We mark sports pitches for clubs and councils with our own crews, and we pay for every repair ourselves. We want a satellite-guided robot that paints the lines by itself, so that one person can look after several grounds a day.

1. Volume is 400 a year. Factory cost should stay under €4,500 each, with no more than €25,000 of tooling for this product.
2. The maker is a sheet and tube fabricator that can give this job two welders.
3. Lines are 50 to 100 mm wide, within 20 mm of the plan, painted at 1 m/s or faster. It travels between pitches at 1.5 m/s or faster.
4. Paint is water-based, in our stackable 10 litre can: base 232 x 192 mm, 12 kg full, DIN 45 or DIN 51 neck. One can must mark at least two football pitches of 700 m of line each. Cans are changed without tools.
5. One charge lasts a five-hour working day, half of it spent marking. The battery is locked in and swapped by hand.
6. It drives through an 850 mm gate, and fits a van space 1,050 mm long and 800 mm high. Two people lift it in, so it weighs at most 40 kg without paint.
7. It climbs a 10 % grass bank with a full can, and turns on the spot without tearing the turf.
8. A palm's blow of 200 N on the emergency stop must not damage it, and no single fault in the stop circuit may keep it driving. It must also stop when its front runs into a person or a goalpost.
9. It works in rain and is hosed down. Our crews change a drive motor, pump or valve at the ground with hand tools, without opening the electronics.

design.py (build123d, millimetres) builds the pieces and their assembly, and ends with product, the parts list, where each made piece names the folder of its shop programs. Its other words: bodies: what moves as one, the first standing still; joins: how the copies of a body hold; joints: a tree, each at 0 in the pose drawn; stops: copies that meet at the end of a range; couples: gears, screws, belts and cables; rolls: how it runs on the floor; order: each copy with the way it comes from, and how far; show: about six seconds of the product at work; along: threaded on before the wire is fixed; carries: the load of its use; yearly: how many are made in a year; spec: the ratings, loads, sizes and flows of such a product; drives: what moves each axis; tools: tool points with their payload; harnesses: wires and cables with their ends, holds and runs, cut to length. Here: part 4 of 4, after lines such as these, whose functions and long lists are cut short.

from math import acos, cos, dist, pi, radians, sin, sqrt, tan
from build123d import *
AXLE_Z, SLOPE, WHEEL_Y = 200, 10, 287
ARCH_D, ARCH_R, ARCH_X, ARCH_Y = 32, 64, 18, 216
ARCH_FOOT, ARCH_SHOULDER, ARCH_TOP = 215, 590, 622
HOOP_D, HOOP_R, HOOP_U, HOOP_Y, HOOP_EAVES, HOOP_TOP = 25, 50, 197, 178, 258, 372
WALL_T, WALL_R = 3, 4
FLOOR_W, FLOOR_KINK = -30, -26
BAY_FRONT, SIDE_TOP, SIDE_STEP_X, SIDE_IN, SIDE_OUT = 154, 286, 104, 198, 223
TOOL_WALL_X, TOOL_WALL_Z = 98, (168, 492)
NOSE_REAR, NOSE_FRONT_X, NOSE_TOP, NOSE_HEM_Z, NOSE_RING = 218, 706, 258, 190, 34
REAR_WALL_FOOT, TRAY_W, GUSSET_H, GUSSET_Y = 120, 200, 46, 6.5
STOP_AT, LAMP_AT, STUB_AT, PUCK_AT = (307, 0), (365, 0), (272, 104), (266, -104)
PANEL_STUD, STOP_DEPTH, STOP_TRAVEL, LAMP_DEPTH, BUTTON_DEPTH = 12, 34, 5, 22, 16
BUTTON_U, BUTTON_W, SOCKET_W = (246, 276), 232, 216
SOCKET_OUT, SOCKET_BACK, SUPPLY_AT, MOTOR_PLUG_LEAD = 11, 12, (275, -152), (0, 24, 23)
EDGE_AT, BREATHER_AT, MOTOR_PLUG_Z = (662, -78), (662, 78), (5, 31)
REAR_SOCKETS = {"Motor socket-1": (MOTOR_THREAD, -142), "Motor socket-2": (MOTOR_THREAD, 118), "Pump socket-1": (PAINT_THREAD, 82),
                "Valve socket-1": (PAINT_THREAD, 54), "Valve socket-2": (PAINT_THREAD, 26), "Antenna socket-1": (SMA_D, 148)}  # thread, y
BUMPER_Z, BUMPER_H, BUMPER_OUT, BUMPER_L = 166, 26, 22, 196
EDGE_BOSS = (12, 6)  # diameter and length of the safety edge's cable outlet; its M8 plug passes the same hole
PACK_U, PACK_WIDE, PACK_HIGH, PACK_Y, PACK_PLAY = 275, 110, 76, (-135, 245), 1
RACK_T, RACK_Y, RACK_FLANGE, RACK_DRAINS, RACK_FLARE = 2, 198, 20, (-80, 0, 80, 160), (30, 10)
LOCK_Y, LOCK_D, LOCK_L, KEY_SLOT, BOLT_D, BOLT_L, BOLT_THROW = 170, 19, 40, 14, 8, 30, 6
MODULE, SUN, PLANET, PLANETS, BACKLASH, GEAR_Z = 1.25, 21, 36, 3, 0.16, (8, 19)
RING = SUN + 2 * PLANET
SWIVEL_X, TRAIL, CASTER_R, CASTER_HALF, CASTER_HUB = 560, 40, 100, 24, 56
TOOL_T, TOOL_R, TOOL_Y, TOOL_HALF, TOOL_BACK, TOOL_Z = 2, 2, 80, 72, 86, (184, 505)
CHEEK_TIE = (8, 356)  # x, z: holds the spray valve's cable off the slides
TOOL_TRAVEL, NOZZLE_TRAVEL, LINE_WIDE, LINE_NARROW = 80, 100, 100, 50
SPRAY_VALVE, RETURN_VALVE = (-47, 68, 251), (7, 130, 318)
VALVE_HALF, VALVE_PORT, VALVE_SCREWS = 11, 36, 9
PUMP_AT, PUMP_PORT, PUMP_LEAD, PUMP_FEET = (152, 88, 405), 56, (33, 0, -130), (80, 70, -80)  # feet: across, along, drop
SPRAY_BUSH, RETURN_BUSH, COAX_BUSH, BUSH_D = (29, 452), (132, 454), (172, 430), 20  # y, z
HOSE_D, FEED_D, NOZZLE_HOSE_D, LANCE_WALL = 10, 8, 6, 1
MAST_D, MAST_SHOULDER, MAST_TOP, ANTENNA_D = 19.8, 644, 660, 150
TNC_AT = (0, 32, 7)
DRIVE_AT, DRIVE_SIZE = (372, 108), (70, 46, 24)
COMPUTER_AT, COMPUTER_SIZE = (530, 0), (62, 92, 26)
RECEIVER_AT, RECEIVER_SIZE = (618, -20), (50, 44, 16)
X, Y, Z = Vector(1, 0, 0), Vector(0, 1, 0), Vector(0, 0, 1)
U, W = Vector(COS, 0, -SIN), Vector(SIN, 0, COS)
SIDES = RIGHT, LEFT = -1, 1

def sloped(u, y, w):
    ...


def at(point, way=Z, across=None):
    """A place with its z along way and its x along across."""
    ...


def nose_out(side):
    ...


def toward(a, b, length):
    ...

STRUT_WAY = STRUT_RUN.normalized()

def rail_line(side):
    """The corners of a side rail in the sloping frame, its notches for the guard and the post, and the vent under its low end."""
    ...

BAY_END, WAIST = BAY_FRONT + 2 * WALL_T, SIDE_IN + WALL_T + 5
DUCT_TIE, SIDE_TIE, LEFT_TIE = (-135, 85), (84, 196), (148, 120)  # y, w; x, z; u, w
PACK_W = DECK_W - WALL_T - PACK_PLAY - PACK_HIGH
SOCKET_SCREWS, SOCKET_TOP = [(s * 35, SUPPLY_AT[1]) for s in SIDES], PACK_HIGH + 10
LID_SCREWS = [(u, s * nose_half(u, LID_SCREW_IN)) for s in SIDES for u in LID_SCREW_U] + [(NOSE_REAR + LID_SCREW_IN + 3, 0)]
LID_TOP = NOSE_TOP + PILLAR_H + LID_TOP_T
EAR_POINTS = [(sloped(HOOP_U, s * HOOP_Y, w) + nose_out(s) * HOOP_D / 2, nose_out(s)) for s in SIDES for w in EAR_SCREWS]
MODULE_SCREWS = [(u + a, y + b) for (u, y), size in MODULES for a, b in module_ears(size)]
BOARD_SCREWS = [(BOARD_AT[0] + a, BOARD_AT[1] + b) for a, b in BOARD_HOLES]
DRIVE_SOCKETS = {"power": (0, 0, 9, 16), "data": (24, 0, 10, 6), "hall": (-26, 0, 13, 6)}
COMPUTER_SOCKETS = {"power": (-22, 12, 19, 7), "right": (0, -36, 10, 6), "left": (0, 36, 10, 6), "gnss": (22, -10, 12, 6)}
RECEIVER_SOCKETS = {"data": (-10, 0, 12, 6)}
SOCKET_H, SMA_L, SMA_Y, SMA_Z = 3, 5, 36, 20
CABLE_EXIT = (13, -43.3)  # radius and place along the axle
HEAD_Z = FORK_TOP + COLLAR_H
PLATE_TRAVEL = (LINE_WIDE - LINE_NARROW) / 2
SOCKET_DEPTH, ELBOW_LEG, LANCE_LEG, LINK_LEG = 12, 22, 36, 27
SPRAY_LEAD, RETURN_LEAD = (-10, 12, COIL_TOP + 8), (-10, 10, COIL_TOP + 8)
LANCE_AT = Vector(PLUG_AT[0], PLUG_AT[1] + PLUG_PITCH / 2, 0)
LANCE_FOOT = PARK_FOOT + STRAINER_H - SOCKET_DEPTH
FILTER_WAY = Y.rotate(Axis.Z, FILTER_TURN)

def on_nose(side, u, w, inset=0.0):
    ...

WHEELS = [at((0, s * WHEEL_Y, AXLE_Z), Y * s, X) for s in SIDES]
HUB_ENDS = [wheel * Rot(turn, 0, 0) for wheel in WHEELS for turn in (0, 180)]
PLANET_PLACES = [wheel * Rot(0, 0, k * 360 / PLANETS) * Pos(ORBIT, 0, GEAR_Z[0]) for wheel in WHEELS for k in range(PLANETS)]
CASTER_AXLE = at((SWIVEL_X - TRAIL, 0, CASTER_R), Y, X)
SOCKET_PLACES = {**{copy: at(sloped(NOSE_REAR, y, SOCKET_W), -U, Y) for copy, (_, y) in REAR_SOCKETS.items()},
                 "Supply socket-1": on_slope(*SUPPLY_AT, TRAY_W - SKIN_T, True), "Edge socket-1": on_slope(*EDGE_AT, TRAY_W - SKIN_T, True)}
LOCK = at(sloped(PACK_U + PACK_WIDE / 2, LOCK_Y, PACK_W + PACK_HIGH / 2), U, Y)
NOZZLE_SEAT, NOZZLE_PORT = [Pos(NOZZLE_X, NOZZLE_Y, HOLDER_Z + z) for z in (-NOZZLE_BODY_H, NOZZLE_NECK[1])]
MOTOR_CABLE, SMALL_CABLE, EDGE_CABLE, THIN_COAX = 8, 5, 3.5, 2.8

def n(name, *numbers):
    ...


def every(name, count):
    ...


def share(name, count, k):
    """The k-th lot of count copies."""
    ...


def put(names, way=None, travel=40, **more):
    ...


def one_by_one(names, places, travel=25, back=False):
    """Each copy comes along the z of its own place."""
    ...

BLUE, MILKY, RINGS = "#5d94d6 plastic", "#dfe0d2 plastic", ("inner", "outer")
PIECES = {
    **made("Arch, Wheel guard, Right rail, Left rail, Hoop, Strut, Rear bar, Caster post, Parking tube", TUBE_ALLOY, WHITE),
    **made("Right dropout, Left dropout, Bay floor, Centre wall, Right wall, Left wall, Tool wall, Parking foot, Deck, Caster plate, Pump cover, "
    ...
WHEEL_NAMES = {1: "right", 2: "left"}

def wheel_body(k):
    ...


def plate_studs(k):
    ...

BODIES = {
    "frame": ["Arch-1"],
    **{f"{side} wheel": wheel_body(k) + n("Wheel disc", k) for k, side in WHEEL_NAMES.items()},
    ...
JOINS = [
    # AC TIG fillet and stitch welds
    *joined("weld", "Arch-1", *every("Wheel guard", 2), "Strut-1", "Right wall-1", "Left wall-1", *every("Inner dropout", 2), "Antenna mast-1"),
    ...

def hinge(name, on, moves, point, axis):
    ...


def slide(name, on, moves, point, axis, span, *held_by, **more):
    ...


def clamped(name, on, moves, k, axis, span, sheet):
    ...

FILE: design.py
JOINTS = [
    *[hinge(f"{side} {part}", "frame", f"{side} {part}", WHEELS[k - 1].position, Y) for part in ("wheel", "rotor") for k, side in WHEEL_NAMES.items()],
    *[hinge(f"planet {k}", "frame", f"planet {k}", place.position, Y) for k, place in enumerate(PLANET_PLACES, 1)],
    hinge("caster swivel", "frame", "fork", (SWIVEL_X, 0, HEAD_Z), Z),
    hinge("caster wheel", "fork", "caster wheel", CASTER_AXLE.position, Y),
    clamped("tool height", "frame", "carriage", 1, Z, [-TOOL_TRAVEL / 2, TOOL_TRAVEL / 2], "Tool carriage-1"),
    clamped("nozzle height", "carriage", "nozzle", 2, Z, [-NOZZLE_TRAVEL / 2, NOZZLE_TRAVEL / 2], "Nozzle rail-1"),
    clamped("right width", "carriage", "right plate", 3, Y, [0, PLATE_TRAVEL], "Tool carriage-1"),
    clamped("left width", "carriage", "left plate", 5, -Y, [0, PLATE_TRAVEL], "Tool carriage-1"),
    slide("battery", "frame", "battery", sloped(PACK_U, 0, PACK_W + PACK_HIGH / 2), Y, [0, RACK_Y - PACK_Y[0] - 10], "Battery latch-1", "Battery rack-1",
          after={"battery latch": BOLT_THROW}, comes_out=True),
    {**hinge("battery key", "battery", "key", LOCK.position, U), "range": [0, 120], "holds_by": ["Battery key-1", "Battery-1"]},
    slide("battery latch", "battery", "latch", LOCK.position - U * PACK_WIDE, U, [0, BOLT_THROW], "Battery latch-1", "Battery-1"),
    slide("stop", "frame", "mushroom", sloped(*STOP_AT, LID_TOP), -W, [0, STOP_TRAVEL], "Stop mushroom-1", "Stop button-1"),
]

STOPS = [
    *[{"joint": joint, "at": s * travel / 2, "between": [sheet, f"{stud} stud-{k}"]} for s, stud in ((1, "Guide"), (-1, "Clamp"))
      for joint, travel, sheet, k in (("tool height", -TOOL_TRAVEL, "Tool carriage-1", 1), ("nozzle height", NOZZLE_TRAVEL, "Nozzle rail-1", 2))],
    *[{"joint": f"{side} width", "at": end, "between": ["Tool carriage-1", f"Clamp stud-{2 * k + 1}"]} for k, side in WHEEL_NAMES.items()
      for end in (0, PLATE_TRAVEL)],
]

COUPLES = [
    *[{"follows": f"planet {PLANETS * (k - 1) + j}", "drive": f"{side} wheel", "ratio": RING / PLANET,
       "between": [f"Planet-{PLANETS * (k - 1) + j}", f"Ring gear-{k}"]}
      for k, side in WHEEL_NAMES.items() for j in range(1, PLANETS + 1)],
    *[{"follows": f"{side} rotor", "drive": f"planet {PLANETS * k}", "ratio": -PLANET / SUN, "between": [f"Rotor-{k}", f"Planet-{PLANETS * k}"]}
      for k, side in WHEEL_NAMES.items()],
]


def bearing(kind, k):
    return [f"{kind} bearing inner-{k}", f"{kind} bearing outer-{k}"]


def wheel_steps(k, inner_way):
    """The motor wheel comes built and laced; the disc is stuck on before it goes into the dropouts."""
    out = Plane(WHEELS[k - 1]).z_dir
    unit = wheel_body(k) + [f"{name}-{k}" for name in ("Motor axle", "Stator", "Hall sensors", "Rotor", "Planet carrier")] + share("Planet", PLANETS, k)
    rings = share("Hub bearing inner", 2, k) + [name for kind, count in (("Rotor", 2), ("Planet", PLANETS)) for ring in RINGS
                                                for name in share(f"{kind} bearing {ring}", count, k)]
    return [{"group": f"wheel {k}", "steps": [put(unit + rings), put(f"Wheel disc-{k}", out, 80),
                                              *one_by_one(share("Axle washer", 2, k), HUB_ENDS[2 * k - 2:], 45)]},
            put(f"@wheel {k}", -Z, 420), put(f"Tab washer-{k}", out), put(f"Axle nut-{k}", out),
            put(f"Torque arm-{k}", path=inner_way), put(f"Arm screw-{k}", path=inner_way), put(f"Axle nut-{k + 2}", path=inner_way)]


def slide_nuts(k):
    return [put([f"Guide washer-{k}", f"Clamp washer-{k}"], -X, 15), put([f"Guide nut-{k}", f"Wing nut-{k}"], -X, 15)]


def rail_way(side):
    start, knee, _ = rail_line(side)[0]
    run = (Vector(knee) - start).normalized()
    return U * run.X + Y * run.Y


ORDER = [
    # the frame: tabbed together, welded in a jig whose dummy axle holds the four dropouts in line and at their spacing, aged, and coated
    put("Bay floor-1"), put("Centre wall-1", W), put("Right wall-1", path=[W * 6, Y * -60]),
    {"group": "tool wall", "steps": [put("Tool wall-1"), put(every("Tool nut", 2) + every("Hanger stud", 2), X, 30), put(every("Pump stud", 4), -X, 25)]},
    put("@tool wall", Y), put(every("Wall rivet", 2), -Y, 12), put("Left wall-1", Y, 60),
    {"group": "parking tube", "steps": [put("Parking tube-1"), put("Parking foot-1", -Z, 10)]}, put("@parking tube", -Y, 60),
    put("Arch-1", Z, 300), put("Antenna mast-1", Z, 60), put("Inner dropout-1", -Y), put("Inner dropout-2", Y), put("Rear bar-1", -X),
    put("Strut-1", STRUT_WAY, 220), put("Bay gusset-1", Y),
    put("Wheel guard-1", -Y), put("Wheel guard-2", Y), put("Right dropout-1", -Z, 90), put("Left dropout-1", -Z, 90),
    put("Deck-1", U), put("Hoop-1", W), put("Right rail-1", rail_way(RIGHT)), put("Left rail-1", rail_way(LEFT)),
    put(every("Caster post", 2), Z, 60), {"group": "caster plate", "steps": [put("Caster plate-1"), put(every("Head nut", 4), Z, 10)]}, put("@caster plate", Z),
    put("Strut plug-1", STRUT_WAY, 15), put(every("Tube plug", 4), -Z, 15),
    put("Arch plug-1", path=[Z * -15, Y * 80, Z * 120, X * -220]), put("Arch plug-2", -Z, 150),
    put(every("Grommet strip", 2), path=[U * 5, W * 400]),
    *one_by_one(every("Rivet nut", 4), [at(*ear) for ear in EAR_POINTS]),
    # caster and drive wheels
    {"group": "head", "steps": [put("Caster head-1"), put(bearing("Swivel", 1), -Z, 15), put("Stem spacer-1", Z), put(bearing("Swivel", 2), Z, 15)]},
    put("@head", -Z, 60), put(every("Head screw", 4), -Z, 25),
    {"group": "caster wheel", "steps": [put(["Caster rim-1", "Caster tyre-1"]), put(bearing("Caster", 1), -Y, 15), put(bearing("Caster", 2), Y, 15),
                                        put("Wheel spacer-1", -Y), put("Wheel spacer-2", Y)]},
    {"group": "fork", "steps": [put("Fork crown-1"), put(every("Fork leg", 2), -Z), put("Caster stem-1", Z, 15), put("@caster wheel", -Z, 130),
                                put("Caster bolt-1", Y, 100), put("Caster nut-1", -Y, 25)]},
    put("@fork", -Z, 90), put("Stem washer-1", Z, 25), put("Stem nut-1", Z, 25), put("Dust cap-1", Z, 30),
    *wheel_steps(1, [Y * 90, Z * 120, X * -220]), *wheel_steps(2, [Y * -40, X * -220]),
    # battery rack
    {"group": "rack", "steps": [put("Battery rack-1"), put(every("Rack nut", 4), -W, 10),
                                put(["Battery socket-1", "Contact seal-1", *every("Battery contact", 2)], W, 90), put(every("Socket screw", 2), -W, 15)]},
    put("@rack", -W, 90), put(every("Rack screw", 4), W, 200),
    # pump and spray tool
    put(every("Snap bush", 4), X, 20), put(["Pump motor-1", "Pump head-1"], path=[X * 20, Z * 300]), put(every("Pump nut", 4), X, 12),
    {"group": "pump cover", "steps": [put("Pump cover-1"), put(every("Cover nut", 2), X, 10)]}, put("@pump cover", Z), put(every("Cover screw", 2), -X, 15),
    {"group": "nozzle", "steps": [put("Nozzle rail-1"), put("Pressure valve-1", -Z, 20), put("Bulkhead nut-1", Z, 20), put("Port O-ring-1", Z, 20),
                                  put("Valve connector-1", Z, 20), put("Nozzle-1", -Z, 20), put("Nozzle cap-1", -Z, 25)]},
    *[{"group": f"plate {k}", "steps": [put(f"Width plate-{k}"), put(plate_studs(k), -Z, 20)]} for k in WHEEL_NAMES],
    {"group": "carriage", "steps": [put("Tool carriage-1"), put(["Guide stud-2", "Clamp stud-2"], X, 20), put("@nozzle", -X, 20), *slide_nuts(2),
                                    put("@plate 1", -Z, 20), put("@plate 2", -Z, 20), put(every("Clamp washer", 6)[2:], Z, 15), put(every("Wing nut", 6)[2:], Z, 15)]},
    {"group": "tool", "steps": [put("Tool back-1"), put(["Guide stud-1", "Clamp stud-1", *every("Tool spacer", 4)], X, 20), put("Right cheek-1", -Y),
                                put(["Tool crossbar-1", "Tool tie-1", "Valve shelf-1"], Y), put("Left cheek-1", Y),
                                put("@carriage", path=[X * -18, Z * -300]), *slide_nuts(1),
                                put(["Return valve-1", "Return valve core-1"], -X, 130), put(n("Valve screw", 3, 4), Y, 15),
                                put(["Spray valve-1", "Spray valve core-1"], Z, 60), put(n("Valve screw", 1, 2), -Z, 90)]},
    put("@tool", -X, 220), put(every("Hanger nut", 2) + every("Tool screw", 2), -X, 25),
    put("Branch hose-1", -Y, 20), put("Tee-1", -Y, 14), put("Pressure hose-1", in_place="threaded"), put("Feed hose-1", in_place="threaded"),
    # nose and electronics
    {"group": "tray", "steps": [put("Electronics tray-1"), put(every("Standoff", len(BOARD_SCREWS)) + every("Module nut", len(MODULE_SCREWS)), -W, 15),
                                put(["Power board-1", *every("Motor drive", 2), "Computer-1", "RTK receiver-1"], W, 60),
                                put(every("Board screw", len(BOARD_SCREWS)) + every("Module screw", len(MODULE_SCREWS)), W, 30),
                                put(["Supply socket-1", "Edge socket-1", "Breather-1"], W, 15), put(["Supply nut-1", *n("Small socket nut", 4, 5)], -W, 15)]},
    {"group": "bracket", "steps": [put("Nose bracket-1"), put(every("Bracket nut", 2), Z, 10)]},
    {"group": "nose back", "steps": [put("Nose back-1"), put(every("Nose gusset", 2), U, 10)]},
    {"group": "nose", "steps": [put("Nose housing-1"), put(every("Pillar nut", len(LID_SCREWS)), -W, 8), put("Nose front-1", X), put("@nose back", -W, 250),
                                put("Bumper-1", X), put(list(REAR_SOCKETS), path=[U * 16, W * -250]),
                                put([*every("Large socket nut", 2), *every("Small socket nut", 3), "Coax nut-1"], -U, 15),
                                put(["Pump button-1", "Nozzle button-1"], nose_out(LEFT), 25), put(every("Button nut", 2), -nose_out(LEFT), 16),
                                put("@tray", -W, 250), *[put(share("Rivet", 4, k), nose_out(s), 10) for k, s in enumerate(SIDES, 1)],
                                put("Tray seal-1", in_place="poured"), put("@bracket", -Z, 120), put(every("Bracket rivet", 4), X, 12),
                                put(every("Lid pillar", len(LID_SCREWS)), W, 15), put("Lid gasket-1", W, 50)]},
    put("@nose", path=[X * 6, W * 350]), *one_by_one(every("Nose screw", 4), [at(*ear) for ear in EAR_POINTS], 15), put(every("Bracket screw", 2), -Z, 20),
    put("Jam nut-1", Z), put(["GNSS antenna-1", "Radome-1"], Z, 30),
    # each motor's plug is lifted over its side wall and lowered behind the hoop, while its cable drops into the open gap at the wall's front edge
    put(every("Motor plug", 2), path=[U * (HOOP_U - HOOP_D / 2 - 0.7 - NOSE_REAR + MOTOR_PLUG_Z[0]), W * 160]),
    {"group": "lid", "steps": [put("Lid-1"), put(["Stop button-1", "Stop mushroom-1"], W), put(["Status lamp-1", "Stub antenna-1", "Puck antenna-1"], W),
                               put(every("Panel nut", 2) + every("Antenna nut", 2), -W)]},
    put("@lid", W, 60), put(every("Sealing washer", len(LID_SCREWS)), W, 15), put(every("Lid screw", len(LID_SCREWS)), W, 15),
    # suction set and battery; the lance only stands in its parking tube, and is lifted into the can for work
    {"group": "lance", "steps": [put("Lance-1"), put("Strainer-1", -Z, 20), put("Can plug-1", Z, 110), put("Vent hose-1", Z), put("Lance elbow-1", Z, 20),
                                 put("Link hose-1", FILTER_WAY, 20),
                                 put(["Filter body-1", "Filter mesh-1", "Filter cap-1"], FILTER_WAY, 20)]},
    put("@lance", Z, 260), put("Suction hose-1", in_place="threaded"), put("Return hose-1", in_place="threaded"),
    put(["Battery-1", "Battery key-1"], Y, 410),
    put("Battery latch-1", path=[U * -(BOLT_L - 1), W * -80]),  # the bolt comes in the pack, and the key throws it
]


def on_board(ref, **more):
    return {"board": "Power board-1", "ref": ref, **more}


def on_module(copy, place, size, socket, plug, **more):
    return {"on": copy, "by": plug, "at": sloped(place[0] + socket[0], place[1] + socket[1], TRAY_W + size[2] + SOCKET_H), "out": W, "row": Y, **more}


def lead(copy, point, out, **more):
    return {"on": copy, "by": "lead", "at": point, "out": out, **more}


def plugged(copy, plug, **more):
    place = SOCKET_PLACES[copy] * Pos(0, 0, SOCKET_OUT)
    return {"on": copy, "by": plug, "at": place.position, "out": Plane(place).z_dir, "row": Y, **more}


def behind(copy):
    place = SOCKET_PLACES[copy] * Pos(0, 0, -SOCKET_BACK)
    return lead(copy, place.position, -Plane(place).z_dir)


def tie(copy, point, along):
    return {"tie": copy, "at": point, "along": along}


def taped(u, y, d, along):
    return {"by": "tape", "on": "Electronics tray-1", "at": sloped(u, y, TRAY_W + d / 2 + 0.2), "along": along.normalized()}


def harness(name, a, b, run, holds=None, after="Motor plug-2", cover=None, wires=(), **cable):
    """One run from end a to end b; wires: net, pin at a, pin at b, size and colour, amps."""
    return {"name": name, "after": after, "ends": {"a": a, "b": b}, "holds": holds or {},
            "runs": [{"via": ["a", *run, "b"], **({"cover": cover} if cover else {})}],
            "wires": [[net, f"a.{first}", f"b.{second}", wire, amps] for net, first, second, wire, amps in wires],
            "cables": [{"from": "a", "to": "b", **cable}] if cable else []}


PHASES = [("U", "yellow"), ("V", "green"), ("W", "blue")]
HALL_CORES = [("HALL_5V", "red", 0.03), ("HALL_0V", "black", 0.03), ("HALL_A", "white", 0.01), ("HALL_B", "grey", 0.01), ("HALL_C", "violet", 0.01)]
MOTOR_CORES = [(net, f"{colour} 1.5 mm2", 7) for net, colour in PHASES] + HALL_CORES
BATTERY_WIRES = [("GND", 1, 1, "AWG12 silicone black", 24), ("BAT", 2, 2, "AWG12 silicone red", 24)]
BATTERY_BUNDLE, LINK_HOLD = 9.8, (DRIVE_AT[0] - 15.5, RIGHT * (DRIVE_AT[1] - 10))  # u, y: between the drive's Hall and supply plugs

def drive_harnesses(k, side, rise, to_board):
    """Supply, CAN and motor cable of one drive."""
    name, drive, place, socket = WHEEL_NAMES[k].title(), f"Motor drive-{k}", (DRIVE_AT[0], side * DRIVE_AT[1]), COMPUTER_SOCKETS[WHEEL_NAMES[k]]
    inlet, off = f"Motor socket-{k}", MOTOR_CABLE / 2 + 0.3
    riser = {RIGHT: tie("Centre wall-1", sloped(BAY_FRONT + WALL_T + off, *DUCT_TIE), W),
             LEFT: tie("Left wall-1", sloped(LEFT_TIE[0], SIDE_IN - off, LEFT_TIE[1]), W)}[side]
    plug = {"on": drive, "by": "MR60 3", "at": sloped(place[0] - DRIVE_SIZE[0] / 2 - SOCKET_H, place[1], TRAY_W + DRIVE_SIZE[2] / 2), "out": -U, "row": Y}
    cable = {"kind": "8x0.2 cable", "d": MOTOR_CABLE,  # 3 x 1.5 and 5 x 0.2 mm2
             "cores": [[f"{net}{k}", str(pin), str(pin), colour, amps] for pin, (net, colour, amps) in enumerate(MOTOR_CORES, 1)]}
    link = [wire for pin, (net, colour) in enumerate(PHASES, 1) for size in [f"AWG14 silicone {colour}"]
            for wire in ([f"{net}{k}", f"socket.{pin}", f"board.{pin + 3}", size, 7], [f"{'OUT_' * (net != 'V')}{net}{k}", f"board.{pin}", f"phases.{pin}", size, 7])]
    link += [[f"{net}{k}", f"socket.{pin + 3}", f"hall.{pin}", f"AWG26 {colour}", amps] for pin, (net, colour, amps) in enumerate(HALL_CORES, 1)]
    return [
        harness(f"{name} drive supply", on_board(f"J{k + 1}"), on_module(drive, place, DRIVE_SIZE, DRIVE_SOCKETS["power"], "XT60", row=U), [90],
                after="Board screw-1", wires=[("GND", 1, 1, "AWG14 silicone black", 15), (f"DRIVE{k}", 2, 2, "AWG14 silicone red", 15)]),
        harness(f"{name} CAN", on_module("Computer-1", COMPUTER_AT, COMPUTER_SIZE, socket, "JST GH 4", keyed="one bus: either socket will do"),
                on_module(drive, place, DRIVE_SIZE, DRIVE_SOCKETS["data"], "JST GH 4"),
                [105, sloped(505, side * 56, 240), "tray", 100, sloped(420, side * 100, 238)],
                {"tray": taped(465, side * 82, 2, U - Y * side * 0.45)}, after="Board screw-1", cover="twisted",
                wires=[("CAN_H", 2, 2, "AWG26 yellow", 0.05), ("CAN_L", 3, 3, "AWG26 green", 0.05), ("GND", 4, 4, "AWG26 black", 0.05)]),
        harness(f"{name} motor", lead(f"Motor axle-{k}", (WHEELS[k - 1] * Pos(CABLE_EXIT[0], 0, CABLE_EXIT[1])).position, X),
                plugged(inlet, "M17 8", drawn=f"Motor plug-{k}", at=(SOCKET_PLACES[inlet] * Pos(MOTOR_PLUG_LEAD)).position, out=-W),
                [75, (44, side * (WHEEL_Y + CABLE_EXIT[1] - 2), 198), "wall", 190, sloped(BAY_END + 9, side * (SIDE_IN + 1), 45), "riser", rise],
                {"wall": tie(f"{name} wall-1", (SIDE_TIE[0], side * (SIDE_OUT + WALL_T + off), SIDE_TIE[1]), X), "riser": riser}, **cable),
        {"name": f"{name} motor link", "after": "Motor plug-2",  # the phases go by way of the board's braking relays
         "ends": {"socket": behind(inlet), "board": on_board(f"J{k + 11}"), "phases": plug,
                  "hall": on_module(drive, place, DRIVE_SIZE, DRIVE_SOCKETS["hall"], "JST PH 5")},
         "runs": [["socket", to_board, "board"], ["board", 110, "phases"], {"via": ["socket", 145, "hall"], "cover": "sleeve"}], "wires": link}]


def paint_harnesses(net, end, socket, ref, run, link, size, amps, holds=None):
    """From a unit to its plug at the nose, and on from that socket to the board."""
    def cable(first, second):
        return {"kind": f"2x{size} cable", "d": SMALL_CABLE, "cores": [["+24V", "1", "1", "brown", amps], [net, first, second, "blue", amps]]}

    return [harness(net.title(), end, socket, run, holds, **cable("2", "3")),
            harness(f"{net.title()} link", behind(socket["on"]), on_board(ref), [link], **cable("3", "2"))]


def under_lid(copy, plug, place, depth, row):
    return {"on": copy, "by": plug, "at": sloped(*place, LID_TOP - depth), "out": -W, "row": row}


def aerial_harness(copy, place, side):
    socket = {"on": "Computer-1", "by": "SMA", "at": sloped(COMPUTER_AT[0] - COMPUTER_SIZE[0] / 2 - SMA_L, side * SMA_Y, TRAY_W + SMA_Z), "out": -U,
              "keyed": "Bluetooth has reverse polarity"}
    return harness(f"{copy[:-2]} lead", under_lid(copy, "SMA", place, PANEL_STUD, Y), socket, [275, sloped(380, side * 92, 275), sloped(445, side * 62, 238)],
                   kind="coax", d=THIN_COAX)


def past_bush(bush):
    return [(x, *bush) for x in (TOOL_BACK - 8, TOOL_WALL_X + 10)]


def edge_cable(first, second):
    return {"kind": "2x0.2 cable", "d": EDGE_CABLE, "cores": [["EDGE", "1", "1", "brown", 0.01], ["GND", first, second, "blue", 0.01]]}


# Rail    source                                      volts  amps, rated and peak  feeds
# BAT     pack, through its key switch, fuse and BMS   36     16    24             M23 plug (28 A), AWG12 silicone (38 A), J1, fuse F1 25 A
# DRIVE   Q3 to Q6, after precharge; stop contact A    36     16    23             F3 and F4 15 A, J2 and J3, AWG14 silicone (29 A): one drive each, set to draw 10.5 A at most
# phases  the drives, through K1 to K4                 36     7     15             J12, J13: one motor each; its Hall sensors share the cable and go to the drive
# COIL    +5V, through stop contact B                  5      0.32                 K1 to K4, which short the motors' phases when they drop
# +24V    converter U10, from DRIVE behind F2 4 A      24     2.6   4.5            J5 pump (Q30), J6 return valve (Q40), J7 spray valve (Q50)
# +5V     converter U20 behind F5 2 A, alive in a stop 5      2.3                  J10 computer, and the receiver through it; J4 stop; J8 lamp; J9 buttons; J11 safety edge
HARNESSES = [
    harness("Computer", on_board("J10"), on_module("Computer-1", COMPUTER_AT, COMPUTER_SIZE, COMPUTER_SOCKETS["power"], "JST XH 6", row=-Y), [85],
            after="Board screw-1",
            wires=[(net, pin, pin, f"AWG24 {colour}", amps) for pin, (net, colour, amps) in
                   enumerate([("+5V", "red", 1)] * 2 + [("GND", "black", 1)] * 2 + [("TX", "white", 0.01), ("RX", "grey", 0.01)], 1)]),
    harness("Receiver", on_module("Computer-1", COMPUTER_AT, COMPUTER_SIZE, COMPUTER_SOCKETS["gnss"], "JST GH 6"),
            on_module("RTK receiver-1", RECEIVER_AT, RECEIVER_SIZE, RECEIVER_SOCKETS["data"], "JST GH 6"), [80], after="Board screw-1",
            wires=[(net, pin, pin, f"AWG26 {colour}", 0.2) for pin, net,
                   colour in ((1, "+5V", "red"), (2, "GNSS_TX", "white"), (3, "GNSS_RX", "grey"), (4, "PPS", "violet"), (6, "GND", "black"))]),
    *drive_harnesses(1, RIGHT, 128, 165), *drive_harnesses(2, LEFT, 145, 145),
    harness("Battery", lead("Battery socket-1", sloped(*SUPPLY_AT, PACK_W + SOCKET_TOP), W), plugged("Supply socket-1", "M23 6"), [108], cover="sleeve", wires=BATTERY_WIRES),
    # the link lies ahead of the main fuse: it is sleeved, and held down on the drive's case, clear of the rim of the nose's opening
    harness("Battery link", behind("Supply socket-1"), on_board("J1", keyed="the only male header on the board"), [135, sloped(315, -150, 234), "drive", 85],
            {"drive": {"by": "tape", "on": "Motor drive-1", "at": sloped(*LINK_HOLD, TRAY_W + DRIVE_SIZE[2] + BATTERY_BUNDLE / 2 + 0.2), "along": Y}},
            cover="sleeve", wires=BATTERY_WIRES),
    harness("Edge", lead("Bumper-1", (NOSE_FRONT_X - EDGE_BOSS[1], EDGE_AT[1], BUMPER_Z + BUMPER_H / 2), -X), plugged("Edge socket-1", "M8 3"), [75],
            after="Lid gasket-1", **edge_cable("2", "3")),
    harness("Edge link", behind("Edge socket-1"), on_board("J11"), [135, "tray", 148, sloped(490, -58, 250)], {"tray": taped(545, -72, EDGE_CABLE, U)},
            after="Edge socket-1", **edge_cable("3", "2")),
    *paint_harnesses("PUMP", lead("Pump motor-1", Vector(PUMP_AT) + PUMP_LEAD, X), plugged("Pump socket-1", "M8 4", exit=-W), "J5", [126], 105, 0.5, 2.1),
    *paint_harnesses("RETURN", lead("Return valve-1", Vector(RETURN_VALVE) + RETURN_LEAD, Z), plugged("Valve socket-1", "M8 3", exit=W, keyed="yellow ring"), "J6",
                     [340, (16, 138, 446), *past_bush(RETURN_BUSH), (160, 90, 445)], 100, 0.34, 0.25),
    *paint_harnesses("SPRAY", lead("Spray valve-1", Vector(SPRAY_VALVE) + SPRAY_LEAD, Z), plugged("Valve socket-2", "M8 3", exit=W, keyed="blue ring"), "J7",
                     [135, (-44, 56, 362), "cheek", 310, *past_bush(SPRAY_BUSH)], 95, 0.34, 0.25,
                     {"cheek": tie("Right cheek-1", (CHEEK_TIE[0], TOOL_Y - TOOL_HALF + SMALL_CABLE / 2 + 0.3, CHEEK_TIE[1]), (X + Z).normalized())}),
    # the antenna takes a TNC plug, the threaded form of the BNC
    harness("GNSS", {"on": "GNSS antenna-1", "by": "BNC", "at": Vector(ARCH_X, 0, MAST_TOP) + TNC_AT, "out": Y}, plugged("Antenna socket-1", "SMA"),
            [124, "top", 110, (ARCH_X + 19, 196, 578), "leg", 292, (TOOL_WALL_X - 16, *COAX_BUSH), (TOOL_WALL_X + 10, *COAX_BUSH)],
            {"top": tie("Arch-1", toward((ARCH_X + 19, 0, ARCH_TOP), (ARCH_X + 19, ARCH_Y, ARCH_SHOULDER), 155),
                        Vector(0, ARCH_Y, ARCH_SHOULDER - ARCH_TOP).normalized()),
             "leg": tie("Arch-1", (ARCH_X + 19, ARCH_Y, 528), Z)}, kind="coax", d=SMALL_CABLE),
    harness("GNSS link", behind("Antenna socket-1"),
            {"on": "RTK receiver-1", "by": "SMA", "out": Y,
             "at": sloped(RECEIVER_AT[0], RECEIVER_AT[1] + RECEIVER_SIZE[1] / 2 + SMA_L, TRAY_W + RECEIVER_SIZE[2] / 2)},
            [285, sloped(390, 140, 226), "tray", 162], {"tray": taped(500, 100, THIN_COAX, U - Y * 0.2)}, kind="coax", d=THIN_COAX),
    {"name": "Buttons", "after": "Motor plug-2",
     "ends": {"board": on_board("J9"), **{name: {"on": f"{name} button-1", "by": "solder", "at": on_nose(LEFT, u, BUTTON_W, BUTTON_DEPTH).position,
                                                 "out": -nose_out(LEFT), "row": W, "pitch": 5}
                                          for name, u in zip(("Pump", "Nozzle"), BUTTON_U)}},
     "holds": {"fork": {"at": sloped(292, 112, 250), "along": (U - Y * 2).normalized()}},
     "runs": [{"via": ["board", 130, "fork"], "cover": "sleeve"}, ["fork", 85, sloped(248, 150, 240), "Pump"], ["fork", 65, sloped(274, 150, 240), "Nozzle"]],
     "wires": [["KEY_PUMP", "board.1", "Pump.1", "AWG24 yellow", 0.01], ["GND", "board.2", "Pump.2", "AWG24 black", 0.01],
               ["KEY_NOZZLE", "board.4", "Nozzle.1", "AWG24 blue", 0.01], ["GND", "board.5", "Nozzle.2", "AWG24 black", 0.01]]},
    harness("Stop", under_lid("Stop button-1", "JST XH 4", STOP_AT, STOP_DEPTH, U), on_board("J4"), [130, sloped(345, -18, 250)],
            wires=[("STOP_A", 1, 1, "AWG22 orange", 0.02), ("GND", 2, 2, "AWG22 black", 0.02), ("+5V", 3, 3, "AWG22 red", 0.32),
                   ("COIL", 4, 4, "AWG22 brown", 0.32)]),
    harness("Lamp", under_lid("Status lamp-1", "JST PH 4", LAMP_AT, LAMP_DEPTH, -Y), on_board("J8"), [150, sloped(415, -20, 255)],
            wires=[(net, pin, pin, f"AWG26 {colour}", 0.02)
                   for pin, (net, colour) in enumerate((("RED", "red"), ("GREEN", "green"), ("BLUE", "blue"), ("GND", "black")), 1)]),
    aerial_harness("Stub antenna-1", STUB_AT, LEFT), aerial_harness("Puck antenna-1", PUCK_AT, RIGHT),
    harness("Nozzle hose", {"on": "Spray valve-1", "by": "fitting", "at": Vector(SPRAY_VALVE) + (0, VALVE_PORT, ELBOW_LEG), "out": Z},
            {"on": "Valve connector-1", "by": "fitting", "at": NOZZLE_PORT.position + Z * ELBOW_LEG, "out": Z}, [280, (-14, 92, 358)],
            after="Feed hose-1", kind="PU hose 6x4 blue", d=NOZZLE_HOSE_D),
]

product = {
    "name": "GPS pitch line marking robot",
    "yearly": 400,
    "pieces": PIECES, "bodies": BODIES, "joins": JOINS, "joints": JOINTS, "stops": STOPS, "couples": COUPLES, "order": ORDER, "harnesses": HARNESSES,
    "drives": [{"joint": f"{side} wheel", "by": [f"Stator-{k}", f"Rotor-{k}"], "rated": 12, "peak": 25, "speed": 478} for k, side in WHEEL_NAMES.items()],
    "rolls": {"along": X, "wheels": [["right wheel", "Tyre-1"], ["left wheel", "Tyre-2"], ["caster wheel", "Caster tyre-1"]]},
    "tools": [{"on": "Bay floor-1", "at": sloped(35, -100, FLOOR_W), "payload_kg": 12}],  # a full 10 litre can
    "carries": [{"on": ["Bay floor-1"], "newtons": 120}],
    "show": [
        # from the carrying height to a 50 mm line: the plates brush the grass 30 above the ground, where the fan is 56 wide
        {"move": {"tool height": -20, "nozzle height": -20, "right width": PLATE_TRAVEL, "left width": PLATE_TRAVEL, "caster swivel": 120}, "seconds": 1.8},
        {"move": {"roll": 150, "caster swivel": 0}, "seconds": 1.2},
        {"move": {"roll": 1900}, "seconds": 3, "steady": True},
    ],
    "spec": {"size": [920, 740, 720], "grams": 36000, "volts": 36, "watts": 80, "run_hours": 5,  # watts: the mean over a day's marking
             "loads": [{"on": "Stop button-1", "newtons": 200, "way": -W, "at": sloped(*STOP_AT, LID_TOP)}],  # a palm's blow, shared by the lid's pillars
             "flows": [{"of": "water", "bar": 4, "in": LANCE_AT + Z * (LANCE_FOOT + 2), "out": NOZZLE_SEAT.position - Z * 4}]},  # water-based paint
}
